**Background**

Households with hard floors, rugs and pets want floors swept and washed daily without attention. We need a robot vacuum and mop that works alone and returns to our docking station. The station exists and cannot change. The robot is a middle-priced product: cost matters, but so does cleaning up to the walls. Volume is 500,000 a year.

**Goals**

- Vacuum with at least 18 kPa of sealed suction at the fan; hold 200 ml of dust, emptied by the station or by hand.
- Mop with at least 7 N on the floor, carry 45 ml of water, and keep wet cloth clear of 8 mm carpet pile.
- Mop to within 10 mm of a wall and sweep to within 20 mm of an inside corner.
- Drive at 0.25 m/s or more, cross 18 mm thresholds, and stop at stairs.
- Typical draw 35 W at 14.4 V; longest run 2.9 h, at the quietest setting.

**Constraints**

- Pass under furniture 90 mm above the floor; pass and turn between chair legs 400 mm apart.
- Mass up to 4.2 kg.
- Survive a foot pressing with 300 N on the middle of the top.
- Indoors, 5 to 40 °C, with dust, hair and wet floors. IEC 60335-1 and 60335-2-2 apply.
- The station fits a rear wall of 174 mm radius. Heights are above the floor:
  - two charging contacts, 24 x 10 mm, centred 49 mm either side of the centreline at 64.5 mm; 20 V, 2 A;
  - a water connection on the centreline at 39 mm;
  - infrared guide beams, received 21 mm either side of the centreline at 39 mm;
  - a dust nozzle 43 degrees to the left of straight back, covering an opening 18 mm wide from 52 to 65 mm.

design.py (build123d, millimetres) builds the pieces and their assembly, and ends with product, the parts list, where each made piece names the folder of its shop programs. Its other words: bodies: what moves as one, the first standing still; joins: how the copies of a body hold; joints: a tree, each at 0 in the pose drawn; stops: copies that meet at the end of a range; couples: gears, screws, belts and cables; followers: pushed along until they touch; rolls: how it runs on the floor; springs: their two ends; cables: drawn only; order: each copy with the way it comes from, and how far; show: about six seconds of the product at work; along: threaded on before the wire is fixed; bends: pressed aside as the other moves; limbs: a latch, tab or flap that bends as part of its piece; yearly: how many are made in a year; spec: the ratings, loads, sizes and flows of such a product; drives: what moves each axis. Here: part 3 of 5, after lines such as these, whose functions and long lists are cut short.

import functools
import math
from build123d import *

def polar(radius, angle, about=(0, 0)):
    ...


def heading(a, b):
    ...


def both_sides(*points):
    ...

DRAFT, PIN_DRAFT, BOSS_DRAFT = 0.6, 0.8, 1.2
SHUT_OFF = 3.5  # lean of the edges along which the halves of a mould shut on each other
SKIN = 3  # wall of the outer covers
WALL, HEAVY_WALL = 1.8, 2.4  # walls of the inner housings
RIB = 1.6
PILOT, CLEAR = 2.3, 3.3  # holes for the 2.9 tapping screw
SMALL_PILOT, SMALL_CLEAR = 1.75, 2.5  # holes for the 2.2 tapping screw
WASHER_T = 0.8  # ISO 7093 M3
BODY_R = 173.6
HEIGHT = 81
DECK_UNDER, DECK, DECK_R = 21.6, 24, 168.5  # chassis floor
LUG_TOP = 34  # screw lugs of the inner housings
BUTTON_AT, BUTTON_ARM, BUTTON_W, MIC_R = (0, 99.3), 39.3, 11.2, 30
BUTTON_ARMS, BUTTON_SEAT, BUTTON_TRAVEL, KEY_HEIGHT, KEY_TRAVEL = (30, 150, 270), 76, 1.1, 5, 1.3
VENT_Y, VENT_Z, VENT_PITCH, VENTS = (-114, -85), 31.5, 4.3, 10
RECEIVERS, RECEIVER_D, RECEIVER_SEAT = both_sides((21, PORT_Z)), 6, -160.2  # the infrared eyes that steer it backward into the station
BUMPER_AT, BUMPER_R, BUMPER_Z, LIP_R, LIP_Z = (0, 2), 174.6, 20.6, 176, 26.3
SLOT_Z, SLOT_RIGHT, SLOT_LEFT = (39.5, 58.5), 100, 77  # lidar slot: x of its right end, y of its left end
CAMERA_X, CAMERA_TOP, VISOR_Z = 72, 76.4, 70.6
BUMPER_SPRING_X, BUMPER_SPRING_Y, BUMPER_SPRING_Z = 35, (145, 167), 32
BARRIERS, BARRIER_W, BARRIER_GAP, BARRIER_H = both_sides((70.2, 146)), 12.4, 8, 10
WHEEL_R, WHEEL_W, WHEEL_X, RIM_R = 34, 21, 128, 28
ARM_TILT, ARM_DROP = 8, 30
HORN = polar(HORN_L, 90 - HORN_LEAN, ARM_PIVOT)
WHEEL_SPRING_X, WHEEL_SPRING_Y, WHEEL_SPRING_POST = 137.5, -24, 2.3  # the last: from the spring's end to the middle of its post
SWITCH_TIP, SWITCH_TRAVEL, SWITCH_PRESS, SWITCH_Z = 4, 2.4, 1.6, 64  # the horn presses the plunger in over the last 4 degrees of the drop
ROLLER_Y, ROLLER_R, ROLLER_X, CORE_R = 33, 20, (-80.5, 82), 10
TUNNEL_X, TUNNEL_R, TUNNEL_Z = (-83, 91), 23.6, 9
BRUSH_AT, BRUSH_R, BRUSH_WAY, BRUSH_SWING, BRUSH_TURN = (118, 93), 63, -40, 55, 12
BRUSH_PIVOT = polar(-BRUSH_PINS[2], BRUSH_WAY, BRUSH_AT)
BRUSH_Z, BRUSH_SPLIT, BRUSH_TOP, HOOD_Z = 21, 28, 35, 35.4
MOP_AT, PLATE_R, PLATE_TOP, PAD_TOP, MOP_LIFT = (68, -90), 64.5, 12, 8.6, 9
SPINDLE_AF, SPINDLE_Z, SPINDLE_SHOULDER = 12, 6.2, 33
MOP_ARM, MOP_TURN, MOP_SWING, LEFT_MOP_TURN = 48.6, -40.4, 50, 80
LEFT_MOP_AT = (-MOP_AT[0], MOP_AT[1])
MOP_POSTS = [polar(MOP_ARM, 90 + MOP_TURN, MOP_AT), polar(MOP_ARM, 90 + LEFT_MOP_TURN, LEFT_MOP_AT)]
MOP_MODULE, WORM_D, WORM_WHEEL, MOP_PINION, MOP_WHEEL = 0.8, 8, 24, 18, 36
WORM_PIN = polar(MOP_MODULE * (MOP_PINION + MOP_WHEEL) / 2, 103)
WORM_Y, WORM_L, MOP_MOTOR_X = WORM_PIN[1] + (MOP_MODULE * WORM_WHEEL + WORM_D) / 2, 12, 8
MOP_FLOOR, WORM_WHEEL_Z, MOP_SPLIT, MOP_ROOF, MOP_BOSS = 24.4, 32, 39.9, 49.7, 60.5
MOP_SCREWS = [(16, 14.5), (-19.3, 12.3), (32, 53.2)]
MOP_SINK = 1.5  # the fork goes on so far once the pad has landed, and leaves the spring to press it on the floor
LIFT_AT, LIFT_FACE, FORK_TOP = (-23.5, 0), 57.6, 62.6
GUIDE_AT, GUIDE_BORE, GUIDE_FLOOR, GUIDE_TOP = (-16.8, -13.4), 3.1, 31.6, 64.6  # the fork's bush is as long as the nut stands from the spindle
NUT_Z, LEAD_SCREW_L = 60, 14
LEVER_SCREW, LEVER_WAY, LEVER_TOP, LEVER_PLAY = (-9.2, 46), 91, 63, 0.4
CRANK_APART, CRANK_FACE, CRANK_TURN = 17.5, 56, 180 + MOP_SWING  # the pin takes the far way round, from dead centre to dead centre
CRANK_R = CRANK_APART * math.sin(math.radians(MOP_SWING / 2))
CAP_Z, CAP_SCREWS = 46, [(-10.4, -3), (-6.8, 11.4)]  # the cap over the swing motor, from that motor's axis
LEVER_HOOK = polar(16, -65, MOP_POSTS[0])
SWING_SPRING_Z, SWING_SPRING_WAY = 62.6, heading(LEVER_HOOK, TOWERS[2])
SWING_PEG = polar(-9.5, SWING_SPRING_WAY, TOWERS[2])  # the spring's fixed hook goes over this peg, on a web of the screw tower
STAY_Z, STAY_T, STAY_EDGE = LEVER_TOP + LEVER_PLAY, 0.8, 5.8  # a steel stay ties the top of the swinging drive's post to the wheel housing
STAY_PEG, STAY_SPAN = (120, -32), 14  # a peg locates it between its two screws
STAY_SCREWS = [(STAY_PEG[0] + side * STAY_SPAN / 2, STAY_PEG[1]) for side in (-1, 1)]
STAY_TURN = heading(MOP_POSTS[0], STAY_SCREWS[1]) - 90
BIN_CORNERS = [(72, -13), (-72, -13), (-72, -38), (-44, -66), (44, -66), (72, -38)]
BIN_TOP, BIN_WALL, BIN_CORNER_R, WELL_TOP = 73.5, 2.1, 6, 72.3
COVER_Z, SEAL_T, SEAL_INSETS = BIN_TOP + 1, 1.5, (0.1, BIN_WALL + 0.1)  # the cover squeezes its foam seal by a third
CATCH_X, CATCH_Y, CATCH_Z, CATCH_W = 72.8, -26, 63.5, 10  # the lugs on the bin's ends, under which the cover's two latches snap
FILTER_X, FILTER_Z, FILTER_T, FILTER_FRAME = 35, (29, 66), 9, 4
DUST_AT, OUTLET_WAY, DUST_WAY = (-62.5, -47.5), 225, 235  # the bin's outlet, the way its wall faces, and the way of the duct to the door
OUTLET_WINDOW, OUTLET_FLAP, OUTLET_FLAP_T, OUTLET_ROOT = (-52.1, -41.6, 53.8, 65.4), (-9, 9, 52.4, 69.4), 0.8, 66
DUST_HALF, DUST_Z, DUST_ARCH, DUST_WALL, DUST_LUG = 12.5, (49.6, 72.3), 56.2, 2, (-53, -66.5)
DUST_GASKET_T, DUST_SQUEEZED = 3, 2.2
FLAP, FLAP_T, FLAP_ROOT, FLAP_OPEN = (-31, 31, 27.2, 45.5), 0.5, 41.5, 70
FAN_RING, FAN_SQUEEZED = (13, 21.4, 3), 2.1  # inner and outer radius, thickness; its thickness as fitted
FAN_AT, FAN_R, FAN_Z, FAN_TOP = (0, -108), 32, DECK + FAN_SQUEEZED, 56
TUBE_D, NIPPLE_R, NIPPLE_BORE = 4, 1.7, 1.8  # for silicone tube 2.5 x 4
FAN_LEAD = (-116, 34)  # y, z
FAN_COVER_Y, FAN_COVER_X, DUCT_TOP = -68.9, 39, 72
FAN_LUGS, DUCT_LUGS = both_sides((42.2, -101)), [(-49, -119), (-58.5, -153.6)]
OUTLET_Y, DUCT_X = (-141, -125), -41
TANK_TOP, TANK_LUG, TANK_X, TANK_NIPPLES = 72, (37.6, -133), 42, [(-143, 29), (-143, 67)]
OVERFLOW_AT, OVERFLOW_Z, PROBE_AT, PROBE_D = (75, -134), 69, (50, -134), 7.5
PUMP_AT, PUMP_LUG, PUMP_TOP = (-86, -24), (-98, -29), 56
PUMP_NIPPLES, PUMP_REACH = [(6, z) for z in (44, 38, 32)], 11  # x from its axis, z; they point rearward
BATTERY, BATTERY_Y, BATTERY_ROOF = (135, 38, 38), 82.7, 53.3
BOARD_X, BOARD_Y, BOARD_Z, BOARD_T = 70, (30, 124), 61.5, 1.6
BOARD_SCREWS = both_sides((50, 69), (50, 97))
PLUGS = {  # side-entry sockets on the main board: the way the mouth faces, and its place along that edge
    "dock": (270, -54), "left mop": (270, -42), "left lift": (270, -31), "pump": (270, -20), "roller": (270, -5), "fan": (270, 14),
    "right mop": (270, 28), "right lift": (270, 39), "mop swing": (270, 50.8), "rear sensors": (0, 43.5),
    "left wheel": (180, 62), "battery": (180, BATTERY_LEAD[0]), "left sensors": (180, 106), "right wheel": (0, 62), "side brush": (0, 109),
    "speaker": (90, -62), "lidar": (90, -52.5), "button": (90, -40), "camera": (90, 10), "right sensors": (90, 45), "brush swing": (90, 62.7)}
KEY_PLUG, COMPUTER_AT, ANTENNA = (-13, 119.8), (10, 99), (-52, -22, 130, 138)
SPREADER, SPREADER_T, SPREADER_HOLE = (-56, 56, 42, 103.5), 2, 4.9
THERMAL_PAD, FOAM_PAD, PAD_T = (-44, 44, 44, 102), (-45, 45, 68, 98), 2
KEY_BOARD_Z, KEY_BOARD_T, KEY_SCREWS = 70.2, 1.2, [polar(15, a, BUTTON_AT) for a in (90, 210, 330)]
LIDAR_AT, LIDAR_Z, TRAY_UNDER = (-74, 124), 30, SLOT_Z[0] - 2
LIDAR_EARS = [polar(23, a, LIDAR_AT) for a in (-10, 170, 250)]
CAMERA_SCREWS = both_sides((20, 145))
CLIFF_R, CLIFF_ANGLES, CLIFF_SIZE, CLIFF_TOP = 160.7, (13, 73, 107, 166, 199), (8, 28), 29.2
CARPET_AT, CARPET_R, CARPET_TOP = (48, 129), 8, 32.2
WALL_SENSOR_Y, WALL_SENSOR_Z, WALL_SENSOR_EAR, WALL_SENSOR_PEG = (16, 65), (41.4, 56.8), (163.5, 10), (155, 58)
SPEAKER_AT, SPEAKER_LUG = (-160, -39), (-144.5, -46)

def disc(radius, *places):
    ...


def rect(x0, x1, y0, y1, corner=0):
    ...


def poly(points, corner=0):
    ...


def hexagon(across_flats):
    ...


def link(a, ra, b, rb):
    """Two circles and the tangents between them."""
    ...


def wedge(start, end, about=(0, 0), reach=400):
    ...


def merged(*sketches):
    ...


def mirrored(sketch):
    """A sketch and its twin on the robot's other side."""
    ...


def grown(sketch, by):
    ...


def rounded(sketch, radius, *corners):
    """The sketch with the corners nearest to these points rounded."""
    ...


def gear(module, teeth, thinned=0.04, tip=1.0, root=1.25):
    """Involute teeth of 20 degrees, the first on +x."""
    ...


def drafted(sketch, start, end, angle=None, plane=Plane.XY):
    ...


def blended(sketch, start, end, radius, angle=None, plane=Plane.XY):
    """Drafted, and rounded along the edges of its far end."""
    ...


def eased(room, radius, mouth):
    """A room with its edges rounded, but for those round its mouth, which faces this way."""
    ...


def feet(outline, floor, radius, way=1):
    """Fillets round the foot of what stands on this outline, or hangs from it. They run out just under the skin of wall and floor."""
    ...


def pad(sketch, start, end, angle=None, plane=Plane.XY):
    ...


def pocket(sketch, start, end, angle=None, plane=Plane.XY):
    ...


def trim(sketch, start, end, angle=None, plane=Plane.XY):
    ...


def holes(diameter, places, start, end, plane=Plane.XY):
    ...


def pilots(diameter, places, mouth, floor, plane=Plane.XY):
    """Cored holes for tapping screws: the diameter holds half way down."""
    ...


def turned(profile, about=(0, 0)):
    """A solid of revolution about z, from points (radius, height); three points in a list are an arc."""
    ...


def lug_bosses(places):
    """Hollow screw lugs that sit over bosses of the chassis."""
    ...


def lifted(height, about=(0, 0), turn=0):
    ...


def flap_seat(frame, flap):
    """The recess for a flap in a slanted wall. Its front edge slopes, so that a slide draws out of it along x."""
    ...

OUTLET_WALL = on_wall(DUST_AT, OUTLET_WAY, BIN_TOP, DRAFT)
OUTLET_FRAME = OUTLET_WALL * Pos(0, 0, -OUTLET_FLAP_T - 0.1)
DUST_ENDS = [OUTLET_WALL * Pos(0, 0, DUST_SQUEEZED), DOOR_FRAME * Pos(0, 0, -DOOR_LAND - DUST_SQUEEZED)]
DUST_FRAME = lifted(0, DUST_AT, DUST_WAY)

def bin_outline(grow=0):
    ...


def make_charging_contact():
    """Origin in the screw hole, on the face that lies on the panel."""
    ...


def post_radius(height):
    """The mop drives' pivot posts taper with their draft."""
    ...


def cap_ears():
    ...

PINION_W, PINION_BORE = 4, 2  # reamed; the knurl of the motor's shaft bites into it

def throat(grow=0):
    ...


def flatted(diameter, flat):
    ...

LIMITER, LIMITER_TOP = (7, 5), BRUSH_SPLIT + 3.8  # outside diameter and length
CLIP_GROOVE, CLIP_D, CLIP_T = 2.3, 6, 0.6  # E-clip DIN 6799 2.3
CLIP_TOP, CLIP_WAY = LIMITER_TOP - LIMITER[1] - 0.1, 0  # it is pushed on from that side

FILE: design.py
def make_swing_shaft():
    """The limiter slides onto its flat, and lies between the flat's shoulder and an E-clip: nothing is pressed against the motor's gears.."""
    face = HOOD_Z + 2
    groove = face - CLIP_TOP - 0.05
    end = groove + CLIP_T + 1.6
    with BuildPart() as shaft:
        add(turned([(0, -5.9), (1.5, -5.9), (1.5, end - 0.4), (1.1, end), (0, end)]))
        pocket(disc(2) - disc(CLIP_GROOVE / 2), groove, groove + CLIP_T + 0.05, 0)
        pocket(rect(-2, 2, 1, 2), face - LIMITER_TOP - 0.05, end, 0)
    return shaft.part


def make_clip():
    """Its mouth looks toward +x."""
    with BuildPart() as clip:
        pad(disc(CLIP_D / 2) - disc(CLIP_GROOVE / 2) - rect(0, CLIP_D, -0.97, 0.97), 0, CLIP_T)
    return clip.part


# Mops

def make_mop_plate():
    under = PAD_TOP
    with BuildPart() as plate:
        add(turned([(0, under), (PLATE_R, under), (PLATE_R - 0.1, PLATE_TOP - 0.8), (PLATE_R - 0.9, PLATE_TOP), (PLATE_R - 5, PLATE_TOP), (PLATE_R - 6, under + 2.8),
                    (12, under + 2.8), (10, PLATE_TOP), (0, PLATE_TOP)]))
        pad(disc(9), under, SPINDLE_Z - 2)
        reliefs = [Rot(0, 0, a) * rect(-2, 2, -SPINDLE_AF / 2 - 0.9, SPINDLE_AF / 2 + 0.9, 0.5) for a in (0, 60, 120)]
        pocket(merged(hexagon(SPINDLE_AF + 0.45), *reliefs), PLATE_TOP, SPINDLE_Z)  # it drives at the corners; the flats clear the vestige of the spindle's gate
        holes(9.15, [(0, 0)], SPINDLE_Z, SPINDLE_Z - WASHER_T)
        for inner, outer in ((22, 32), (42, 52)):  # water drips through to the pad
            pocket(merged(*((disc(outer) - disc(inner)) & wedge(a + 10, a + 50) for a in range(0, 360, 60))), under, PLATE_TOP, 0)
    return plate.part


def make_mop_pad():
    """Chenille: rings of short fingers underneath, a slanted fringe round the edge, a smooth patch in a hem in the middle."""
    with BuildPart() as mop:
        patch = [(0, 0.9), (16.4, 0.9), (16.4, 2), (17, 2), (17, 1.2), (20.8, 1.2), (21.2, 2.4)]
        add(turned([*patch, (PLATE_R - 1, 2.4), (PLATE_R, PAD_TOP), (9.3, PAD_TOP), (9.3, SPINDLE_Z - 2.2), (0, SPINDLE_Z - 2.2)]))
        finger = Solid.make_cone(1.8, 1.1, 2.4, Plane((0, 0, 2.4), z_dir=(0, 0, -1)))
        rings = [(23.3 + 4.2 * k, 29 + 5 * k) for k in range(10)]
        fringe = Solid.extrude(Pos(PLATE_R - 1, -3, PAD_TOP - 0.8) * rect(-1.3, 1.3, -1.9, 1.9).face(), (2.1, 6.5, 1.4 - PAD_TOP))
        add([*(Pos(*polar(r, 360 * (n + k / 3) / count)) * finger for k, (r, count) in enumerate(rings) for n in range(count)),
             *(Rot(0, 0, 360 * k / 66) * fringe for k in range(66))])
    return mop.part


def make_mop_spindle():
    with BuildPart() as spindle:
        pad(hexagon(SPINDLE_AF + 0.1), SPINDLE_Z, SPINDLE_SHOULDER, 0.55)
        pad(disc(3.3), SPINDLE_SHOULDER, FORK_TOP)
        holes(8.15, [(0, 0)], SPINDLE_Z, SPINDLE_Z + 3)
        pocket(disc(3.5), SPINDLE_Z + 3, SPINDLE_SHOULDER - 2.2)
        pocket(disc(1.5), SPINDLE_SHOULDER - 2.2, FORK_TOP - 12.5)
        pilots(PILOT, [(0, 0)], FORK_TOP, FORK_TOP - 10.5)
    return spindle.part


MOP_BEARINGS, SLEEVE_ROOF = (26, 43), 49.5  # undersides of the two 6803 bearings


def make_mop_sleeve():
    """The hollow output shaft with its gear."""
    low, high = MOP_BEARINGS
    with BuildPart() as sleeve:
        pad(disc(8.54), low + 5, MOP_FLOOR + 0.2, 0)
        pad(disc(9.6), low + 5, low + 5.8)
        pad(gear(MOP_MODULE, MOP_WHEEL), low + 5.8, low + 10.4, 0)
        pocket(disc(11.6) - disc(9.7), low + 10.4, low + 7.8, 2)
        pad(disc(9.7), low + 10.4, high - 0.1, 2)
        pad(disc(8.54), high - 0.1, high + 5, 0)
        pad(disc(8.5), high + 5, SLEEVE_ROOF + WALL, 8)
        pocket(hexagon(SPINDLE_AF + 0.15), MOP_FLOOR, SLEEVE_ROOF, 0.55)
        holes(6.8, [(0, 0)], SLEEVE_ROOF, SLEEVE_ROOF + WALL)
    return sleeve.part


def make_worm_wheel():
    """. Each flank leans by the worm's lead angle over half of the face, and runs straight over the other half:
    the worm bears on it along a line, and it still leaves a two-part tool."""
    face, pitch = 4, MOP_MODULE * WORM_WHEEL / 2
    twist = math.degrees(face / 2 * (MOP_MODULE / WORM_D) / pitch)
    teeth = gear(MOP_MODULE, WORM_WHEEL)
    with BuildPart() as wheel:
        for side in (1, -1):
            add(Solid.make_loft([Pos(0, 0, MOP_SPLIT) * teeth.face().outer_wire(),
                                 (lifted(MOP_SPLIT + side * face / 2, turn=side * twist / 2) * gear(MOP_MODULE, WORM_WHEEL, 0.04 + math.radians(twist) * pitch)).face().outer_wire()], ruled=True))
        pad(gear(MOP_MODULE, MOP_PINION), WORM_WHEEL_Z, MOP_SPLIT - face / 2, 0)
        pocket(disc(4.8) - disc(3), MOP_SPLIT + face / 2, MOP_SPLIT - 5)
        holes(3.1, [(0, 0)], 31, 43)
    return wheel.part


WORM_LEAD, WORM_TIP_R, WORM_ROOT_R, WORM_BORE = math.pi * MOP_MODULE, WORM_D / 2 + MOP_MODULE, WORM_D / 2 - 1.25 * MOP_MODULE, 2.3
WORM_ROOT_W = 0.6  # width of the groove's floor; its flanks stand at 20 degrees


def make_worm():
    """One start, right-handed; the groove crosses +x at z = 0."""
    mouth = WORM_ROOT_W / 2 + (WORM_TIP_R + 0.2 - WORM_ROOT_R) * math.tan(math.radians(20))
    groove = poly([(WORM_ROOT_R, -WORM_ROOT_W / 2), (WORM_TIP_R + 0.2, -mouth), (WORM_TIP_R + 0.2, mouth), (WORM_ROOT_R, WORM_ROOT_W / 2)])
    turn = Solid.sweep((Plane.XZ * groove).face(), Wire([Edge.make_helix(WORM_LEAD, WORM_LEAD, WORM_D / 2)]), is_frenet=True)
    with BuildPart() as worm:
        pad(disc(WORM_TIP_R), -WORM_L / 2, WORM_L / 2, 0)
        for k in range(-3, 3):
            add(Pos(0, 0, k * WORM_LEAD) * turn, mode=Mode.SUBTRACT, clean=False)
        holes(WORM_BORE, [(0, 0)], -WORM_L, WORM_L)
    return worm.part


MOP_MOTOR_R, MOP_MOTOR_L, MOP_MOTOR_VENT = 13.85, 32.6, (-22, -28)


def mop_gear_rooms(grow=0):
    """For the sleeve gear, the worm wheel and the worm."""
    return disc(16.2 + grow), disc(11.1 + grow, WORM_PIN), rect(WORM_PIN[0] - 8 - grow, MOP_MOTOR_X - WALL + grow, WORM_PIN[1], WORM_Y + 5.7 + grow, 1 + grow)


def lift_socket(grow=0):
    return Pos(*LIFT_AT) * rect(-5.25 - grow, 5.25 + grow, -6.25 - grow, 6.25 + grow, grow)


def lift_pocket():
    """The socket with round reliefs for the corners of the motor's gearbox."""
    return merged(lift_socket(), Pos(*LIFT_AT) * disc(0.9, *both_sides((4.7, 5.7), (4.7, -5.7))))


def mop_outline(*more):
    post = (0, MOP_ARM)
    return merged(*mop_gear_rooms(1.7), rect(LIFT_AT[0] - 6.95, -10, -7.95, 7.95, 1.7), link(post, 5.6, LEVER_SCREW, 2.8), rect(-8, 8, WORM_Y, MOP_ARM), *more)


def mop_lugs():
    anchors = [(11, 13), (-14, 10), (32, WORM_Y + 14)]
    return merged(*(link(lug, 2.7, anchor, 2.8) for lug, anchor in zip(MOP_SCREWS, anchors)))


def motor_notch():
    """For the motor's rear boss and its terminals."""
    x = MOP_MOTOR_X + MOP_MOTOR_L
    boss = drafted(disc(5.1, (WORM_Y, MOP_SPLIT)), x, x + 4, 0, Plane.YZ)
    field = rect(x - 1, x + 3, WORM_Y - 11.6, WORM_Y + 11.6)
    return Part([solid for way in (1, -1) for solid in
                 ((boss & drafted(field, MOP_SPLIT, MOP_SPLIT + way * 6, SHUT_OFF)) + drafted(field, MOP_SPLIT, MOP_SPLIT + way * 2, SHUT_OFF)).solids()])


def lead_notch():
    """Way out for the lift motor's lead."""
    return drafted(Pos(*LIFT_AT) * rect(-8.4, -4, -3.7, 3.7), MOP_SPLIT, MOP_BEARINGS[0] + 0.5, SHUT_OFF)


def mop_half(far, lug_end, *more):
    """What case and lid share: the walls from the joint face to a far face, round the gears and the motor."""
    way = math.copysign(1, far - MOP_SPLIT)
    x0, x1 = MOP_MOTOR_X, MOP_MOTOR_X + MOP_MOTOR_L
    axis = (WORM_Y, MOP_SPLIT)
    pad(mop_outline(*more), MOP_SPLIT, far)
    add(drafted(disc(MOP_MOTOR_R + 1.6, axis), 0, 50, 0, Plane.YZ) & drafted(rect(x0 - 1.9, x1 + 2.1, 10, 60), MOP_SPLIT, MOP_SPLIT + way * 16))
    pad(mop_lugs(), MOP_SPLIT, lug_end)
    for room in mop_gear_rooms():
        add(blended(room, MOP_SPLIT, far - way * (1.7 if way > 0 else 1.6), 0.7), mode=Mode.SUBTRACT)
    cradle = (drafted(disc(MOP_MOTOR_R, axis), 0, 50, 0, Plane.YZ) & drafted(rect(x0 - 0.2, x1 + 0.2, 10, 60), MOP_SPLIT, MOP_SPLIT + way * 16)).solid()
    front = [edge for edge in cradle.faces().sort_by(Axis.X)[0].edges() if edge.geom_type != GeomType.LINE]
    add(cradle.fillet(0.7, front), mode=Mode.SUBTRACT)  # rounded like the can's shoulder
    holes(10.1, [axis], x0 - 3, x0, Plane.YZ)
    add(motor_notch(), mode=Mode.SUBTRACT)
    holes(21.6, [(0, 0)], MOP_SPLIT, far)
    pocket(disc(1.3, *both_sides((5, 43.3))), MOP_SPLIT, far - way * 1.7, PIN_DRAFT)  # cores out the root of the pivot


def make_mop_case():
    floor = MOP_BEARINGS[0]
    with BuildPart() as case:
        mop_half(MOP_FLOOR, MOP_FLOOR + 4, link(GUIDE_AT, 3.3, (-12, -9), 3.4))
        pad(disc(14.6) - disc(13), floor, floor + 5, 0)
        pad(disc(3, WORM_PIN), floor, WORM_WHEEL_Z - 0.1)
        key = rect(MOP_MOTOR_X - MOP_MOTOR_VENT[0] + 0.3, MOP_MOTOR_X - MOP_MOTOR_VENT[1] - 0.3, WORM_Y - 1.95, WORM_Y + 1.95)
        pad(key, MOP_SPLIT - MOP_MOTOR_R - 0.5, MOP_SPLIT - MOP_MOTOR_R + 1.7)
        holes(3.05, [WORM_PIN], WORM_WHEEL_Z, MOP_FLOOR + 0.8)  # the lid shuts the pin in
        pocket(lift_pocket(), MOP_SPLIT, LIFT_FACE - 32)
        add(lead_notch(), mode=Mode.SUBTRACT)
        pocket(disc(post_radius(MOP_FLOOR) + 0.1, (0, MOP_ARM)), MOP_FLOOR, MOP_SPLIT)
        pocket(disc(1.4, LEVER_SCREW), MOP_SPLIT, floor)
        holes(2.97, [GUIDE_AT], MOP_SPLIT, GUIDE_FLOOR)
        pocket(disc(1.5, GUIDE_AT), MOP_FLOOR, GUIDE_FLOOR - 1.6)
        pilots(SMALL_PILOT, MOP_SCREWS, MOP_SPLIT, MOP_SPLIT - 9)
    return case.part


def make_mop_lid():
    with BuildPart() as lid:
        mop_half(MOP_ROOF, MOP_SPLIT + 1.8)
        pad(disc(14.6) - disc(13), MOP_BEARINGS[1] + 5, MOP_BEARINGS[1] - 0.3, 0)
        pad(disc(3, WORM_PIN), MOP_ROOF - 1, MOP_SPLIT + 2.2)
        holes(3.05, [WORM_PIN], MOP_SPLIT, MOP_ROOF - 0.5)
        pad(lift_socket(1.5), MOP_ROOF, LIFT_FACE + 1.1)
        pocket(lift_pocket(), MOP_SPLIT, LIFT_FACE)
        holes(9.6, [LIFT_AT], LIFT_FACE, LIFT_FACE + 1.1)
        pad(link((0, MOP_ARM), 5.4, LEVER_SCREW, 2.6), MOP_ROOF, MOP_BOSS, 1)
        pocket(disc(post_radius(MOP_SPLIT) + 0.1, (0, MOP_ARM)), MOP_SPLIT, MOP_BOSS)
        pilots(SMALL_PILOT, [LEVER_SCREW], MOP_BOSS, MOP_BOSS - 9)
        pocket(disc(1.3, LEVER_SCREW), MOP_SPLIT, MOP_BOSS - 10.5)
        holes(SMALL_CLEAR, MOP_SCREWS, MOP_SPLIT, MOP_SPLIT + 1.8)
    return lid.part


def make_lift_fork():
    under = FORK_TOP - 2.4
    with BuildPart() as fork:
        pad(merged(link((0, 0), 7, LIFT_AT, 4.6), link((0, 0), 5, GUIDE_AT, 3.2), link(LIFT_AT, 3.4, GUIDE_AT, 3.1), poly([(0, 0), LIFT_AT, GUIDE_AT])), under, FORK_TOP)
        pad(disc(4.4, LIFT_AT), NUT_Z, NUT_Z + 3.5, 0)
        pad(disc(3, GUIDE_AT), under, MOP_SPLIT + MOP_SINK)
        pad(disc(2.9, GUIDE_AT), FORK_TOP, GUIDE_TOP)
        pocket(Pos(*LIFT_AT) * hexagon(5.42), NUT_Z, NUT_Z + 2.4)  # grips an ISO 4032 M3 nut, which lifts against the pocket's roof
        holes(3.4, [LIFT_AT], under, GUIDE_TOP)
        holes(GUIDE_BORE, [GUIDE_AT], MOP_SPLIT, GUIDE_TOP)
        holes(6.4, [(0, 0)], under, FORK_TOP)
    return fork.part


def make_swing_lever():
    """. Origin on the pivot; the crank pin bears on the tail's straight edge."""
    post = MOP_POSTS[0]
    screw = polar(math.dist(LEVER_SCREW, (0, MOP_ARM)), heading((0, MOP_ARM), LEVER_SCREW) + MOP_TURN)
    hook = (LEVER_HOOK[0] - post[0], LEVER_HOOK[1] - post[1])
    with BuildPart() as lever:
        pad(merged(link((0, 0), 5.6, screw, 2.8), link((0, 0), 5.5, hook, 3), Rot(0, 0, LEVER_WAY) * poly([(0, -2), (26, -2), (26, -4), (2, -9), (-3, -4)])), MOP_BOSS, LEVER_TOP)
        holes(2 * post_radius(MOP_BOSS) + 0.2, [(0, 0)], MOP_BOSS, LEVER_TOP)
        holes(SMALL_CLEAR, [screw], MOP_BOSS, LEVER_TOP)
        holes(4.4, [screw], MOP_BOSS + 2, LEVER_TOP)
        holes(2, [hook], MOP_BOSS, LEVER_TOP)
    return lever.part


def stay_holes():
    return [polar(math.dist(MOP_POSTS[0], at), heading(MOP_POSTS[0], at) - STAY_TURN) for at in (*STAY_SCREWS, STAY_PEG)]


def stay_corners():
    return [(corner.X, corner.Y) for corner in grown(poly([(0, 0), *stay_holes()[:2]]), STAY_EDGE).vertices()]


def make_post_stay():
    """. Origin on the pivot; it takes the swing spring's pull and the crank's push off the post, and keeps the drive down."""
    with BuildPart() as stay:
        pad(poly(stay_corners(), STAY_EDGE), 0, STAY_T)
        holes(CLEAR, [(0, 0)], 0, STAY_T)
        holes(SMALL_CLEAR, stay_holes(), 0, STAY_T)
    return stay.part


CRANK_HUB, CRANK_TIP, CRANK_Z = 4.2, 2.8, (1.3, 4.2)


def make_swing_crank():
    """. z = 0 on the gear motor's face."""
    with BuildPart() as crank:
        pad(link((0, 0), CRANK_HUB, (CRANK_R, 0), CRANK_TIP), *CRANK_Z)
        pad(disc(2.02, (CRANK_R, 0)), CRANK_Z[1], 7.6)
        pocket(flatted(2.92, 2.42), *CRANK_Z)
    return crank.part


def make_swing_motor_cap():
    """. It holds the motor by its gear box; the crank meets the block on its roof at each dead centre, and finds its zero there."""
    flank, roof = math.degrees(math.acos((CRANK_HUB - CRANK_TIP) / CRANK_R)), CRANK_FACE + 1
    ends = [polar(3.6, way + side * (flank - 90), polar(CRANK_HUB + 1.3, way + side * flank)) for way, side in ((LEVER_WAY - 90, -1), (LEVER_WAY - 90 + CRANK_TURN, 1))]
    with BuildPart() as cap:
        pad(rect(-7.1, 7.1, -8.1, 8.1, 1.5), CAP_Z, roof)
        pad(cap_ears(), CAP_Z, CAP_Z + 1.6)
        pocket(rect(-5.14, 5.14, -6.14, 6.14), CAP_Z, CRANK_FACE)
        pad(link(ends[0], 1.3, ends[1], 1.3), roof, CRANK_FACE + CRANK_Z[1] - 0.2)
        holes(6, [(0, 0)], CRANK_FACE, roof)
        holes(SMALL_CLEAR, CAP_SCREWS, CAP_Z, CAP_Z + 1.6)
    return cap.part


# Air and water

def filter_outline(grow=0):
    return rect(-FILTER_X - grow, FILTER_X + grow, FILTER_Z[0] - grow, FILTER_Z[1] + grow, max(2 + grow, 1))


def bin_windows():
    """Inlet, filter window and outlet."""
    return [drafted(throat(), 20, 0, 0, Plane.XZ), drafted(filter_outline(-FILTER_FRAME), 63, 80, 0, Plane.XZ),
            drafted(rect(*OUTLET_WINDOW, 1), -90, -53, 0, Plane.YZ) & OUTLET_WALL * drafted(rect(-40, 40, 0, HEIGHT), -BIN_WALL - 0.5, 40, 0)]


def make_dust_bin():
    """It holds 240 ml. The station empties it through the outlet; by hand, it is tipped out with its cover off."""
    rear = BIN_CORNERS[3][1]
    back = rear + BIN_WALL + FILTER_T + 0.5
    with BuildPart() as bin_:
        pad(bin_outline(), BIN_TOP, DECK)
        chamfer(bin_.faces().sort_by(Axis.Z)[0].edges(), 0.9)  # leads it past gaskets and bellows
        pad(mirrored(rect(CATCH_X - 2, CATCH_X, CATCH_Y - CATCH_W / 2, CATCH_Y + CATCH_W / 2)), BIN_TOP, CATCH_Z)
        add(blended(bin_outline(-BIN_WALL), BIN_TOP, DECK + BIN_WALL, 1), mode=Mode.SUBTRACT)
        x, root = FILTER_X + 0.2, rear + BIN_WALL + 0.4
        guide = merged(rect(x, x + 2.2, rear + 1, back + 2.2), rect(x - 2.5, x + 2.2, back, back + 2.2), rect(x, x + 4.6, rear + 1, root))
        pad(mirrored(rounded(guide, 1, (x + 2.2, root))), DECK + 1, FILTER_Z[1], 0.55)  # the filter slides down between these
        pad(mirrored(rect(19, 19 + RIB, rear + 1, back)), DECK + 1, FILTER_Z[0] - 0.1)
        add([*bin_windows(), flap_seat(OUTLET_FRAME, OUTLET_FLAP)], mode=Mode.SUBTRACT)
    return bin_.part


def within_catches(outline):
    """An outline, seen along y and measured from the face of the bin's lug, over the width of the cover's latches, which taper toward their tips."""
    widths = drafted(rect(-80, 80, CATCH_Y - CATCH_W / 2 + 0.7, CATCH_Y + CATCH_W / 2 - 0.7), COVER_Z + WALL, CATCH_Z - 5, SHUT_OFF)
    return drafted(mirrored(poly([(CATCH_X + out, z) for out, z in outline])), 0, 50, 0, Plane.XZ) & widths


def barb_windows():
    """Over each latch's barb, open upward."""
    top, barb = COVER_Z + WALL, CATCH_Z - 0.05
    return within_catches([(0.25, top), (0.11, barb), (-0.8, barb), (-0.8 - (top - barb) * math.tan(math.radians(SHUT_OFF)), top)])


def make_bin_cover():
    top, half = COVER_Z + WALL, CATCH_W / 2
    latch = [(0.1, top), (2, top), (1.7, CATCH_Z - 5), (0.6, CATCH_Z - 5), (-0.7, CATCH_Z - 0.7), (-0.7, CATCH_Z - 0.05), (0.1, CATCH_Z - 0.05)]
    chute = lifted(0, DUST_AT, OUTLET_WAY) * (rounded(rect(-15.5, -BIN_WALL - 0.2, -10.7, 10.7), 3.1, (-15.5, -10.7), (-15.5, 10.7)) - rect(-13.3, 0, -8.5, 8.5, 0.9))
    with BuildPart() as cover:
        pad(merged(bin_outline(), mirrored(rect(CATCH_X - 2, CATCH_X + 2, CATCH_Y - half - 1.6, CATCH_Y + half + 1.6))), COVER_Z, top)
        add(drafted(bin_outline(-BIN_WALL - 0.1), COVER_Z, BIN_TOP - 2, 0) - blended(bin_outline(-BIN_WALL - 1.4), BIN_TOP - 2, COVER_Z, WALL / 2))
        grips = mirrored(rect(3, 24, -44, -22, 4))
        add([blended(grown(grips, WALL), COVER_Z, top - 13 - WALL, 1.5 * WALL), *feet(grown(grips, WALL), COVER_Z, WALL / 2, -1)])
        add(blended(grips, top, top - 13, WALL / 2), mode=Mode.SUBTRACT)
        pad(chute, COVER_Z, 38)  # the station's air sweeps the bin's floor, and rises in this to the outlet
        add(feet(chute, COVER_Z, WALL / 2, -1)[0] & drafted(bin_outline(-BIN_WALL - 0.8), COVER_Z, BIN_TOP - 1, 0))
        add(within_catches(latch))  # a fingernail under its tip frees each latch, with 8 N
        add(barb_windows(), mode=Mode.SUBTRACT)
    return cover.part


def make_bin_seal():
    with BuildPart() as seal:
        pad(bin_outline(-SEAL_INSETS[0]) - bin_outline(-SEAL_INSETS[1]), 0, SEAL_T)
    return seal.part


def make_outlet_flap():
    """Glued along its top edge outside the bin: the robot's own suction shuts it, the station's lifts it."""
    with BuildPart() as flap:
        pad(rect(*OUTLET_FLAP, 1), 0, OUTLET_FLAP_T)
    return flap.part


def make_inlet_flap():
    """Glued along its top edge inside the bin: the air lifts it, and it keeps the dust in when the bin is carried."""
    with BuildPart() as flap:
        pad(rect(*FLAP, 2), 0, FLAP_T)
    return flap.part


def make_filter():
    """Pleats in a rubber frame, which the suction presses onto the bin's wall at z = 0; it is drawn out upward by its tab."""
    half, (low, high) = FILTER_X - FILTER_FRAME + 1, FILTER_Z
    with BuildPart() as cassette:
        pad(filter_outline() - filter_outline(-FILTER_FRAME), 0, -FILTER_T, 0)
        folds = [(-half + k * half / 12, -1.5 - 6 * (1 - k % 2)) for k in range(25)]
        pad(poly([*folds, *[(x, z - 1) for x, z in folds[::-1]]]), -1 - low, 1 - high, 0, Plane.XZ)
        pad(rect(-10, 10, high - 2, COVER_Z - 0.2, 2), 2 - FILTER_T, -FILTER_T, 0)
    return cassette.part


GASKET, GASKET_T = (-FAN_COVER_X, FAN_COVER_X, 29.5, DUCT_TOP), 4
GASKET_WINDOW = (-35.5, 35.5, 33, 68.5)


def make_filter_gasket():
    """Squeezed to 2.9. It is narrow, so that it presses on the bin with only 10 N."""
    with BuildPart() as gasket:
        pad(rect(*GASKET, 1) - rect(*GASKET_WINDOW, 2), 0, GASKET_T, 0)
    return gasket.part


def fan_cover_body(inset=0):
    outline = link(FAN_AT, 37 - inset, (0, FAN_COVER_Y + 3), FAN_COVER_X - inset)
    return blended(outline, DECK, DUCT_TOP - inset, 1.5 * HEAVY_WALL - inset)


def fan_cover_notch():
    """The round wall ends in a land on each side of the fan's outlet."""
    return drafted(rect(DUCT_X, -8, OUTLET_Y[0] - 6, OUTLET_Y[1] + 0.2), FAN_TOP + 0.2, DECK, -SHUT_OFF)


def fan_lead_notch():
    return drafted(rect(28, 38, FAN_LEAD[0] - 1.9, FAN_LEAD[0] + 1.9), FAN_LEAD[1] + 1.8, DECK, -SHUT_OFF)


def fan_room():
    """Open below; its ceiling presses the fan between the two foam rings."""
    ceiling = FAN_TOP + FAN_SQUEEZED
    side = poly([(-150, DECK - 1), (-71.1, DECK - 1), (-71.2, 32), (-75.3, 32), (-75.6, ceiling), (-150, ceiling)])
    side = rounded(rounded(side, 1.4, (-71.2, 32), (-75.6, ceiling)), HEAVY_WALL, (-75.3, 32))
    return eased(fan_cover_body(HEAVY_WALL) & drafted(side, -50, 50, 0, Plane.YZ), HEAVY_WALL / 2, (0, 0, -1))


def suction_way():
    """The closed way from the gasket over the fan; it widens toward its mouth."""
    plan = link(FAN_AT, 34.2, (0, -40), FAN_COVER_X - 2)
    side = poly([(-145, 60.8), (-73.5, 60.1), (-73.5, 34), (-45, 33.7), (-45, 70), (-145, 69)])
    side = rounded(rounded(side, 1.4, (-73.5, 34)), 3.4, (-73.5, 60.1))
    return eased(drafted(plan, 30, 80, 0) & drafted(side, -50, 50, 0, Plane.YZ), HEAVY_WALL / 2, (0, 1, 0))


def make_fan_cover():
    with BuildPart() as cover:
        add(fan_cover_body())
        pad(merged(*(link(lug, 4.6, (lug[0] * 0.86, lug[1]), 2) for lug in FAN_LUGS)), DECK, LUG_TOP)
        pocket(rect(-50, 50, FAN_COVER_Y, 0), DUCT_TOP, DECK, DRAFT)  # the mouth leans with the bin's wall
        for room in (fan_room(), suction_way(), fan_cover_notch(), fan_lead_notch()):
            add(room, mode=Mode.SUBTRACT)
        holes(2 * FAN_RING[0], [FAN_AT], FAN_TOP, FAN_TOP + 6)
        lug_bosses(FAN_LUGS)
    return cover.part


def make_fan_ring():
    inner, outer, thick = FAN_RING
    with BuildPart() as ring:
        pad(disc(outer) - disc(inner), 0, thick)
    return ring.part


def duct_outline(inset=0):
    inboard = poly([(DUCT_X, -122.5), (-89, -123.5), (-120, -102), (-135, -79), (-180, -79), (-180, -180), (-70, -180), (-66, -149), (DUCT_X, -149)])
    outline = grown(inboard, -inset) & disc(BODY_R - SKIN - 1 - inset)
    outline = rounded(outline, 4.2 - inset, (DUCT_X, -122.5), (-135, -79), (-150, -79), (-67, -156), (DUCT_X, -149))
    return rounded(outline, HEAVY_WALL / 2 + inset, (-89, -123.5), (-120, -102), (-66, -149))


def duct_body(inset=0):
    return blended(duct_outline(inset), DECK, DUCT_TOP - inset, 1.5 * HEAVY_WALL - inset)


def outlet_land():
    """The notch for the fan's outlet must fit closely, so the wall's face leans in place of its edges."""
    slope = drafted(rect(DUCT_X - 20, DUCT_X + 2.2, -160, -110), DECK, FAN_TOP + 2.6, SHUT_OFF)
    return slope & drafted(rect(DUCT_X - 6, 0, OUTLET_Y[0] - 2.6, OUTLET_Y[1] + 2.3), DECK, FAN_TOP + 2.6)


def outlet_notch():
    return drafted(rect(DUCT_X - 5, -8, OUTLET_Y[0] - 0.45, OUTLET_Y[1] + 0.45), DECK, FAN_TOP + 0.2)

def duct_mouth():
    """It faces the vents, from the dust duct's trough forward."""
    beside = [polar(reach, DUST_WAY, polar(DUST_HALF + 1.6, DUST_WAY - 90, DUST_AT)) for reach in (70, 130)]
    return drafted(poly([*beside, (-185, VENT_Y[1] + 2.5), (-120, VENT_Y[1] + 2.5)]) - disc(162), DECK, DUCT_TOP - HEAVY_WALL, SHUT_OFF)


def dust_trough(wall=0):
    """The dust duct's far end lies in it; the exhaust passes underneath."""
    half = DUST_HALF + 0.45 + wall
    return DUST_FRAME * blended(rect(55, 120, -half, half), DUCT_TOP, DUST_Z[0] - wall, 0.4 + wall)


def make_exhaust_duct():
    with BuildPart() as duct:
        add([duct_body(), outlet_land()])
        pad(merged(*(link(lug, 4.6, (lug[0], lug[1] + math.copysign(4.8, -135 - lug[1])), 2) for lug in DUCT_LUGS)), DECK, LUG_TOP)
        hollow, trough = duct_body(HEAVY_WALL), dust_trough(HEAVY_WALL)
        room = (hollow - trough).solid()
        add(room.fillet(1.1, new_edges(hollow, trough, combined=room)), mode=Mode.SUBTRACT)
        add([outlet_notch(), duct_mouth(), dust_trough()], mode=Mode.SUBTRACT)
        lug_bosses(DUCT_LUGS)
    return duct.part


def dust_arch(rise=0, start=-60, end=160):
    """What lies under the dust duct, which arches over the left mop's motor; with a rise, under its bore. x runs along the duct."""
    low, high = DUST_Z[0] + rise, DUST_ARCH + rise
    floor = [(start, low - 0.6), (6, low), (22, high + 0.4), (62, high), (82, low), (end, low - 0.7)]
    return drafted(poly([*floor, (end, 0), (start, 0)]), -30, 30, 0, Plane.XZ)


def dust_bores():
    """Its two halves, each wider toward its end. They meet in a small step, which faces downstream."""
    section = rect(DUST_WALL + 0.6 - DUST_HALF, DUST_HALF - DUST_WALL - 0.6, DUST_Z[0], DUST_Z[1] - DUST_WALL - 0.7)
    halves = [(drafted(grown(section, -step), 22, end, -angle, Plane.YZ) - dust_arch(DUST_WALL + step)).solid() for end, angle, step in ((-30, 1.8, 0.15), (125, 0.52, 0))]
    return [half.fillet(DUST_WALL / 2, [edge for edge in half.edges() if abs(edge.tangent_at().X) > 0.5]) for half in halves]


def make_dust_duct():
    lug = (DUST_FRAME.inverse() * Pos(*DUST_LUG)).position
    with BuildPart() as duct:
        pad(rect(-5, 100, -DUST_HALF - 0.1, DUST_HALF + 0.1), *DUST_Z)
        fillet(duct.edges().filter_by(Axis.X).group_by(Axis.Z)[-1], 1.5 * DUST_WALL)
        add(dust_arch(), mode=Mode.SUBTRACT)
        pad(link((lug.X, lug.Y), 3.2, (6, DUST_HALF - 1), 1), DUST_Z[0], DUST_Z[0] + 2)
        beyond = [DUST_FRAME.inverse() * end * drafted(rect(-30, 30, 0, HEIGHT), 0, way, 0) for end, way in zip(DUST_ENDS, (-20, 20))]
        add([*beyond, *dust_bores()], mode=Mode.SUBTRACT)
        holes(CLEAR, [(lug.X, lug.Y)], DUST_Z[0], DUST_Z[0] + 2)
    return duct.part


DUST_GASKET = (-DUST_HALF, DUST_HALF, DUST_Z[0] + 0.1, DUST_Z[1])
DUST_GASKET_WINDOW = (2.5 - DUST_HALF, DUST_HALF - 2.5, DUST_Z[0] + 2.6, DUST_Z[1] - 2.5)


def make_dust_gasket():
    with BuildPart() as gasket:
        pad(rect(*DUST_GASKET, 1) - rect(*DUST_GASKET_WINDOW, 1), 0, DUST_GASKET_T)
    return gasket.part


def tank_outline(inset=0):
    inboard = poly([(TANK_X, -122), (110, -122), (110, -175), (69, -175), (65, -150), (TANK_X, -150)])
    outline = grown(inboard, -inset) & disc(BODY_R - SKIN - 1 - inset)
    return rounded(rounded(outline, 3.2 - inset, (TANK_X, -122), (110, -122), (110, -129), (66, -156), (TANK_X, -150)), 0.75 + inset, (65, -150))


def tank_foot():
    return link(TANK_LUG, 4, (TANK_X + 0.6, TANK_LUG[1]), 3) - rect(TANK_X + 1, 60, -160, -120)


def make_tank():
    """It holds 55 ml. A standpipe vents it, and drains what is too much through the deck onto the right pad; upside down, its end lies above the water."""
    with BuildPart() as tank:
        add(blended(tank_outline(), TANK_TOP, DECK, 2.25))
        pad(tank_foot(), LUG_TOP - 2, LUG_TOP)
        pad(disc(NIPPLE_R, *TANK_NIPPLES), TANK_X + 1, TANK_X - 6, plane=Plane.YZ)
        add(blended(tank_outline(1.5), TANK_TOP, DECK + 1.5, 0.75), mode=Mode.SUBTRACT)
        pad(disc(3.6, OVERFLOW_AT), DECK + 1.5, OVERFLOW_Z)
        pad(disc(3.6, OVERFLOW_AT), DECK, DECK_UNDER)
        pocket(disc(2.3, OVERFLOW_AT), DECK_UNDER, OVERFLOW_Z, 0.55)
        holes(NIPPLE_BORE, TANK_NIPPLES, TANK_X - 6, TANK_X + 3, Plane.YZ)
        holes(CLEAR, [TANK_LUG], LUG_TOP - 2, LUG_TOP)
    return tank.part


def make_tank_lid():
    with BuildPart() as lid:
        pad(tank_outline(), TANK_TOP, TANK_TOP + 1.6)
        pad(tank_outline(1.6) - tank_outline(2.8), TANK_TOP, TANK_TOP - 1.5)  # tongue of the welded seam
        holes(PROBE_D - 0.3, [PROBE_AT], TANK_TOP, TANK_TOP + 1.6)
    return lid.part


# Boards

def main_board_outline():
    return rect(-BOARD_X, BOARD_X, *BOARD_Y, 3)


def plug_mouth(name, aside=0):
    """The point of the board's edge at which a lead leaves its socket."""
    facing, along = PLUGS[name]
    return {0: (BOARD_X, along + aside), 90: (along + aside, BOARD_Y[1]), 180: (-BOARD_X, along + aside), 270: (along + aside, BOARD_Y[0])}[facing]


def make_main_board():
    with BuildPart() as board:
        pad(main_board_outline(), 0, BOARD_T)
        holes(2.7, BOARD_SCREWS, 0, BOARD_T)
    return board.part


def key_board_corners():
    return [polar(MIC_R + 6, a + turn, BUTTON_AT) for a in BUTTON_ARMS for turn in (-14, 14)]


def make_button_board():
    with BuildPart() as board:
        pad(poly(key_board_corners()), 0, KEY_BOARD_T)
        holes(2.7, KEY_SCREWS, 0, KEY_BOARD_T)
    return board.part


def make_heat_spreader():
    with BuildPart() as plate:
        pad(rect(*SPREADER, 3), 0, SPREADER_T)
        holes(SPREADER_HOLE, BOARD_SCREWS, 0, SPREADER_T)
    return plate.part


def make_thermal_pad():
    with BuildPart() as sheet:
        pad(rect(*THERMAL_PAD, 2), 0, PAD_T)
    return sheet.part


def make_battery_foam():
    with BuildPart() as sheet:
        pad(rect(*FOAM_PAD, 2), 0, PAD_T)
    return sheet.part


# Standard parts and bought units

def make_tapping_screw(diameter, length, head):
    r, tip = diameter / 2, 0.8 * diameter
    with BuildPart() as screw:
        add(turned([(0, -length), (0.2 * r, -length), (r, tip - length), (r, 0), (head / 2, 0), (head / 2, 0.25 * head), (0.33 * head, 0.435 * head), (0, 0.435 * head)]))
        pocket(merged(rect(-0.26 * head, 0.26 * head, -0.3, 0.3), rect(-0.3, 0.3, -0.26 * head, 0.26 * head)), 0.435 * head, 0.15 * head)
    return screw.part


def make_machine_screw(diameter, length, head, height, socket=0):
    r = diameter / 2
    with BuildPart() as screw:
        crest = head / 2 - (0.1 if socket else 1)
        add(turned([(0, -length), (r - 0.2, -length), (r, 0.2 - length), (r, 0), (head / 2, 0), (head / 2, height * (0.9 if socket else 0.45)), (crest, height), (0, height)]))
        pocket(hexagon(socket) if socket else merged(rect(-1.2, 1.2, -0.3, 0.3), rect(-0.3, 0.3, -1.2, 1.2)), height, height * 0.45)
    return screw.part


def make_ring(bore, outside, width):
    """Washer, bush, bearing ring, disc magnet or coil spring, standing on z = 0."""
    with BuildPart() as ring:
        pad(disc(outside / 2) - disc(bore / 2) if bore else disc(outside / 2), 0, width, 0)
    return ring.part


def make_bearing(bore, outside, width):
    return make_ring(bore, bore + 0.32 * (outside - bore), width), make_ring(bore + 0.37 * (outside - bore), outside, width)


def make_dowel(diameter, length):
    r, c = diameter / 2, diameter / 10
    with BuildPart() as pin:
        add(turned([(0, 0), (r - c, 0), (r, c), (r, length - c), (r - c, length), (0, length)]))
    return pin.part


def make_nut():
    with BuildPart() as nut:
        pad(hexagon(5.5) - disc(1.5), 0, 2.4)
    return nut.part


WHEEL_MOTOR_L, ROLLER_MOTOR_L, BRUSH_MOTOR_L, ENCODER_L = 30.8, 46, 18, 3.5
KNURL = 0.05  # the straight knurl stands so much over a motor's shaft; it is drawn smooth
PUMP_R, LIDAR_R, SPEAKER_TOP = 7.8, 19, 62


def make_can_motor(diameter, length, boss, shaft, shaft_length, screws=0, encoder=False):
    """Case and rotor of a brushed motor: its face lies on z = 0, the shaft points to +z, the screws lie along y."""
    with BuildPart() as case:
        pad(disc(diameter / 2), -length, 0, 0)
        fillet(case.edges().sort_by(Axis.Z)[-1], 0.8)
        pad(disc(boss / 2), 0, 1.7)
        if encoder:
            pad(disc(diameter / 2 - 2), -length, -length - ENCODER_L, 0)
        else:
            pad(merged(*(rect(-0.25, 0.25, y - 1, y + 1) for y in (diameter / 2 - 4, 4 - diameter / 2))), -length, -length - 3.5, 0)
        holes(shaft + 0.06, [(0, 0)], 2, 2 - length)
        if screws:
            holes(2.5, [(0, screws), (0, -screws)], 0, -3)
        else:  # the vent in its can keys it against turning
            pocket(rect(-diameter, 2 - diameter / 2, -2, 2), MOP_MOTOR_VENT[0], MOP_MOTOR_VENT[1], 0)
    with BuildPart() as rotor:
        pad(disc(shaft / 2), 2.1 - length, shaft_length, 0)
        pad(disc((shaft + KNURL) / 2), 2, shaft_length, 0)
    return case.part, rotor.part


def make_shaft(diameter, start, end, flat=0):
    with BuildPart() as shaft:
        pad(disc(diameter / 2), start, end, 0)
        if flat:
            pocket(rect(-2, 2, flat - diameter / 2, 2), 0.9, end, 0)
    return shaft.part


def make_gear_motor():
    """N20 gear motor with its encoder: face on z = 0, two M1.6 holes along y."""
    with BuildPart() as motor:
        pad(rect(-5, 5, -6, 6), -9, 0, 0)
        pad(disc(6) & rect(-5, 5, -6, 6), -9, -29, 0)
        pad(rect(-5, 5, -6, 6), -29, -32, 0)
        pad(disc(2), 0, 0.8)
        holes(3.04, [(0, 0)], 1, -6)
        holes(1.6, [(0, 4.5), (0, -4.5)], 0, -2.2)
    return motor.part


def make_fan():
    """Brushless blower: volute with its inlet on top and its outlet toward -x, and the impeller."""
    y0, y1 = (y - FAN_AT[1] for y in OUTLET_Y)
    reach = DUCT_X - 4
    with BuildPart() as volute:
        pad(disc(22), FAN_Z, 38, 0)
        pad(merged(disc(FAN_R), rect(reach, 0, y0, y1)), 38, FAN_TOP, 0)
        pad(rect(reach, -14, y0, y1) - disc(24.3), DECK + 0.2, 38, 0)
        pocket(merged(disc(FAN_R - 1.5), rect(reach, 0, y0 + 1.5, y1 - 1.5)), 39.5, FAN_TOP - 1.5, 0)
        holes(24, [(0, 0)], FAN_TOP - 1.5, FAN_TOP)
        holes(3.06, [(0, 0)], 39.5, FAN_Z + 2)
    with BuildPart() as impeller:
        pad(disc(1.5), FAN_Z + 2.1, 46, 0)
        pad(disc(23), 44, 45.2)
        pad(merged(*(Rot(0, 0, a) * poly([(8, 0), (17, 5), (19.5, 11), (18.6, 11.3), (16.3, 5.7), (7.6, 0.8)]) for a in range(0, 360, 40))), 45.2, 53, 0)
    return volute.part, impeller.part


def make_lidar():
    with BuildPart() as base:
        pad(disc(LIDAR_R), LIDAR_Z - 2, 36.8, 0)
        pad(disc(16.4), 36.8, 41)
        ears = [(x - LIDAR_AT[0], y - LIDAR_AT[1]) for x, y in LIDAR_EARS]
        pad(merged(*(link(ear, 3.4, (ear[0] * 0.7, ear[1] * 0.7), 4) for ear in ears)), LIDAR_Z + 2, LIDAR_Z + 4)
        holes(CLEAR, ears, LIDAR_Z, LIDAR_Z + 4)
        holes(8.06, [(0, 0)], 41, LIDAR_Z)
    with BuildPart() as head:
        pad(disc(4), LIDAR_Z + 0.1, 41.4, 0)
        pad(disc(16), 41.4, 56, 0)
        holes(7, [(-4.5, 47), (4.5, 47)], -17, -13, Plane.XZ)
    return base.part, head.part


def make_camera():
    """Camera, lamp and two line lasers behind one curved pane."""
    under = SLOT_Z[1] + 1
    with BuildPart() as camera:
        pad(disc(169.5) & rect(-66, 66, 150, 180), under, VISOR_Z - 0.4, 0)
        pad(disc(169.5) & rect(-30, 30, 150, 180), 51.4, under, 0)
        pad(merged(*(link(s, 3, (s[0], 152), 3.1) for s in CAMERA_SCREWS)), under + 5.4, under + 7)
        holes(SMALL_CLEAR, CAMERA_SCREWS, under + 5, under + 7)
        holes(9, [(0, 61)], -170, -168, Plane.XZ)
        pocket(merged(rect(-6, 6, 66.6, 69, 1), rect(12, 22, 57, 65, 2), rect(-22, -12, 57, 65, 2)), -170, -167.4, 0, Plane.XZ)
        pocket(mirrored(rect(48, 58, 61, 68.6, 1)), -170, -158, 0, Plane.XZ)
    return camera.part


def make_antenna():
    with BuildPart() as antenna:
        pad(rect(*ANTENNA, 1), 0, 0.4)
    return antenna.part


def make_wall_sensor():
    """Housing and its dark window."""
    (y0, y1), (z0, z1) = WALL_SENSOR_Y, WALL_SENSOR_Z
    pane = drafted(rect(y0 + 2, y1 - 2, z0 + 1.6, z1 - 1.6, 0.8), 150, 180, 0, Plane.YZ)
    with BuildPart() as housing:
        pad(disc(170.9, BUMPER_AT) & poly([(158, y0), (180, y0), (180, y1), (150.5, y1), (150.5, 45)]), z0, z1, 0)
        trim(rect(y0, y1, z0, z1, 2), 150, 180, 0, Plane.YZ)
        add(pane - drafted(disc(168.6, BUMPER_AT), z0, z1, 0), mode=Mode.SUBTRACT)
        pad(link(WALL_SENSOR_EAR, 3.2, (WALL_SENSOR_EAR[0], y0 + 3), 3.3), z0, z0 + 1.5)
        holes(CLEAR, [WALL_SENSOR_EAR], z0, z0 + 1.5)
        holes(2.5, [WALL_SENSOR_PEG], z0, z0 + 3)
    with BuildPart() as window:
        add(pane & drafted(disc(170.2, BUMPER_AT) - disc(168.6, BUMPER_AT), z0, z1, 0))
    return housing.part, window.part


def make_cliff_sensor():
    """It stands at angle 0; its lens follows the cone of the underside. At each end two ears lie on the deck, and a hook snaps under it."""
    depth, length = CLIFF_SIZE
    x0, x1 = CLIFF_R - depth / 2, CLIFF_R + depth / 2
    with BuildPart() as sensor:
        pad(rect(x0, x1, -length / 2, length / 2, 2), 14, CLIFF_TOP, 0)
        pocket(poly([(x0 - 1, 13), (x0 - 1, 14.4), (x1 + 1, 19.2), (x1 + 1, 13)]), -20, 20, 0, Plane.XZ)
        pad(rect(x0 + 0.5, x1 - 0.5, -length / 2 - 1.2, length / 2 + 1.2), DECK, DECK + 1.2)
        end, barb = length / 2, DECK_UNDER - 0.05
        pocket(mirrored(rect(end - 1.6, end + 2, barb - 1.8, CLIFF_TOP - 1)), CLIFF_R - 1.7, CLIFF_R + 1.7, 0, Plane.YZ)
        hook = poly([(end - 0.8, CLIFF_TOP), (end, CLIFF_TOP), (end, barb), (end + 0.6, barb), (end + 0.6, barb - 0.3), (end - 0.2, barb - 1.4), (end - 0.8, barb - 1.4)])
        pad(mirrored(hook), CLIFF_R - 1.3, CLIFF_R + 1.3, 0, Plane.YZ)
    return sensor.part


def make_carpet_sensor():
    with BuildPart() as sensor:
        add(turned([(0, 16), (5, 16), (CARPET_R - 0.8, 13.5), (CARPET_R, 13.5), (CARPET_R, DECK + 7), (CARPET_R + 1, DECK + 7), (CARPET_R + 1, CARPET_TOP), (0, CARPET_TOP)]))
    return sensor.part


def make_dock_receiver():
    """Its domed lens barrel points to +z, from the face that seats."""
    with BuildPart() as receiver:
        pad(rect(-5, 5, -5, 5, 1), -3, 0)
        add(turned([(0, 0), (RECEIVER_D / 2, 0), [(RECEIVER_D / 2, 4.4), (1.9, 5.5), (0, 5.9)]]))
    return receiver.part


def make_level_probe():
    """A rubber plug with three electrodes: common and empty reach to the floor, full ends under the overflow. z = 0 on the tank's lid."""
    with BuildPart() as probe:
        pad(disc(5), 0, 1.2)
        pad(disc(PROBE_D / 2), 0, -4, 0)
        pad(disc(0.5, polar(2.2, 0), polar(2.2, 120)), -4, DECK + 3 - TANK_TOP - 1.6, 0)
        pad(disc(0.5, polar(2.2, 240)), -4, -7, 0)
    return probe.part


def make_light_barrier():
    with BuildPart() as barrier:
        pad(rect(-BARRIER_W / 2, BARRIER_W / 2, -2.2, 2.2), 0, BARRIER_H, 0)
        pocket(rect(-BARRIER_GAP / 2, BARRIER_GAP / 2, -3, 3), BARRIER_H, 3.5, 0)
    return barrier.part


def make_drop_switch():
    """Microswitch lying on its broad side, and its plunger, which points to -y."""
    with BuildPart() as switch:
        pad(rect(-6.4, 6.4, -1.4, 5.1), -2.9, 2.9, 0)
        pocket(rect(-0.85, 0.85, -2, 0.85 + SWITCH_TRAVEL), -1.45, 1.45, 0)
        pad(merged(*(rect(x - 0.5, x + 0.5, 5, 8.5) for x in (-5.08, 0, 5.08))), -0.25, 0.25)
        holes(2.3, [(-3.25, 3.5), (3.25, 3.5)], -3, 3)
    with BuildPart() as plunger:
        pad(rect(-0.8, 0.8, -SWITCH_TIP, 0.8), -1.4, 1.4, 0)
    return switch.part, plunger.part


def make_tact_switch():
    with BuildPart() as body:
        pad(rect(-3, 3, -3, 3), 0, 3.5, 0)
        holes(3.56, [(0, 0)], 3.5, 2 - KEY_TRAVEL)
    return body.part, make_shaft(3.5, 2, KEY_HEIGHT)


def with_ear(at, lug):
    ear = (lug[0] - at[0], lug[1] - at[1])
    pad(link(ear, 3.4, (0, 0), 4), LUG_TOP - 2, LUG_TOP)
    holes(CLEAR, [ear], LUG_TOP - 2, LUG_TOP)


def make_pump():
    with BuildPart() as pump:
        pad(disc(PUMP_R), DECK, PUMP_TOP, 0)
        pad(disc(NIPPLE_R, *PUMP_NIPPLES), 0, PUMP_REACH, 0, Plane.XZ)
        with_ear(PUMP_AT, PUMP_LUG)
    return pump.part


def make_check_valve():
    """A duckbill whose flange lies on the end of the tank's inlet, under the tube."""
    r = NIPPLE_BORE / 2 + 0.03
    with BuildPart() as valve:
        add(turned([(0, -0.4), (NIPPLE_R, -0.4), (NIPPLE_R, 0), (r, 0), (r, 2), (0.2, 4), (0, 4)]))
    return valve.part


def make_speaker():
    with BuildPart() as speaker:
        pad(Rot(0, 0, 14) * rect(-4, 4, -11, 11, 2), CLIFF_TOP + 1, SPEAKER_TOP, 0)
        pocket(rect(-8, 8, 33, 59, 7), -7, -3.2, 0, Plane.YZ.rotated((0, 0, 14)))
        with_ear(SPEAKER_AT, SPEAKER_LUG)
    return speaker.part


def make_battery():
    length, depth, height = BATTERY
    with BuildPart() as pack:
        pad(rect(-depth / 2, depth / 2, 0, height, 8), -length / 2, length / 2, 0, Plane.YZ)
    return pack.part


# Coil springs: wire, outside diameter, active coils, free length, fitted length, ends
WHEEL_SPRING = (0.7, 6, 44, 41, HORN[0] - WHEEL_SPRING_POST - WHEEL_SPRING_Y, "hooks")  # 6.8 N at the tyre, which carries 7.7 N with the mops down
BUMPER_SPRING = (0.4, 5, 12, 27, BUMPER_SPRING_Y[1] - BUMPER_SPRING_Y[0], "closed")  # the pair: 2.2 N at rest, 4 N pushed home
MOP_SPRING = (0.7, 11, 5, 25.7, SLEEVE_ROOF - SPINDLE_SHOULDER, "closed")  # with its plate, 4.1 N on the floor; 7 N and 580 MPa with the mop lifted
SWING_SPRING_ENDS = [(*polar(4.6, SWING_SPRING_WAY, LEVER_HOOK), SWING_SPRING_Z), (*polar(-1.8, SWING_SPRING_WAY, SWING_PEG), SWING_SPRING_Z)]
SWING_SPRING = (0.6, 5, 39, 32, math.dist(*SWING_SPRING_ENDS), "hooks")  # 9 N with the mop in, 4 N with it out


def make_spring(sizes):
    wire, outside, _, _, fitted, _ = sizes
    return make_ring(outside - 2 * wire, outside, fitted)


def make_wheel_spring():
    return make_spring(WHEEL_SPRING)


def make_bumper_spring():
    return make_spring(BUMPER_SPRING)


def make_mop_spring():
    return make_spring(MOP_SPRING)


def make_swing_spring():
    return make_spring(SWING_SPRING)


# Where the modules lie. Of each pair the first is on the right.
SIDES = (1, -1)
ARMS = [Location(Plane((side * WHEEL_X, 0, WHEEL_R), x_dir=(0, *polar(1, ARM_TILT)), z_dir=(side, 0, 0))) for side in SIDES]
MOPS = [lifted(0, MOP_AT, MOP_TURN), lifted(0, LEFT_MOP_AT, LEFT_MOP_TURN)]
BRUSH_ARM = lifted(0, BRUSH_PIVOT, BRUSH_WAY)
ROLLER = Pos(0, ROLLER_Y, ROLLER_R)
BELT_X = TUNNEL_X[0] - 6.8
FLAP_FRAME = Pos(0, BIN_CORNERS[0][1] - BIN_WALL, BIN_TOP) * Rot(90 - DRAFT, 0, 0) * Pos(0, -BIN_TOP, 0)


def along_x(x, about=(0, 0), side=1, turn=0):
    return Location(Plane((x, *about), x_dir=(0, *polar(1, turn)), z_dir=(side, 0, 0)))


def point(place, *local):
    return list((place * Pos(*local)).position)


def turned_with(mop, *way):
    return point(Rot(0, 0, mop.orientation.Z), *way)


if __name__ == "__main__":
    screw, small_screw = make_tapping_screw(2.9, 9.5, 5.5), make_tapping_screw(2.2, 6.5, 4.2)
    motor_screw, swing_screw = make_machine_screw(2.5, 4, 5, 2.1), make_machine_screw(1.6, 3, 3, 1.6, 1.5)
    washer, bush, magnet, nut = make_ring(3.2, 9, WASHER_T), make_ring(5, 9, 5), make_ring(0, 6, 2), make_nut()
    mop_inner, mop_outer = make_bearing(17, 26, 5)
    drive_inner, drive_outer = make_bearing(8, 16, 5)
    idle_inner, idle_outer = make_bearing(5, 11, 5)
    wheel_motor, wheel_rotor = make_can_motor(24.4, WHEEL_MOTOR_L, 6.4, PINION_BORE, 11.6, 8.5, encoder=True)
    roller_motor, roller_rotor = make_can_motor(27.7, ROLLER_MOTOR_L, 10, 2.3, 8.4, 8, encoder=True)
    brush_motor, brush_rotor = make_can_motor(24.4, BRUSH_MOTOR_L, 6.4, PINION_BORE, 6, 8.5)
    mop_motor, mop_rotor = make_can_motor(2 * MOP_MOTOR_R, MOP_MOTOR_L, 10, WORM_BORE, 19.3)
    gear_motor, (fan, impeller), (lidar, lidar_head) = make_gear_motor(), make_fan(), make_lidar()
    (wall_sensor, wall_window), (key_switch, key_plunger) = make_wall_sensor(), make_tact_switch()
    contact, cliff_sensor, barrier, (drop_switch, drop_plunger) = make_charging_contact(), make_cliff_sensor(), make_light_barrier(), make_drop_switch()
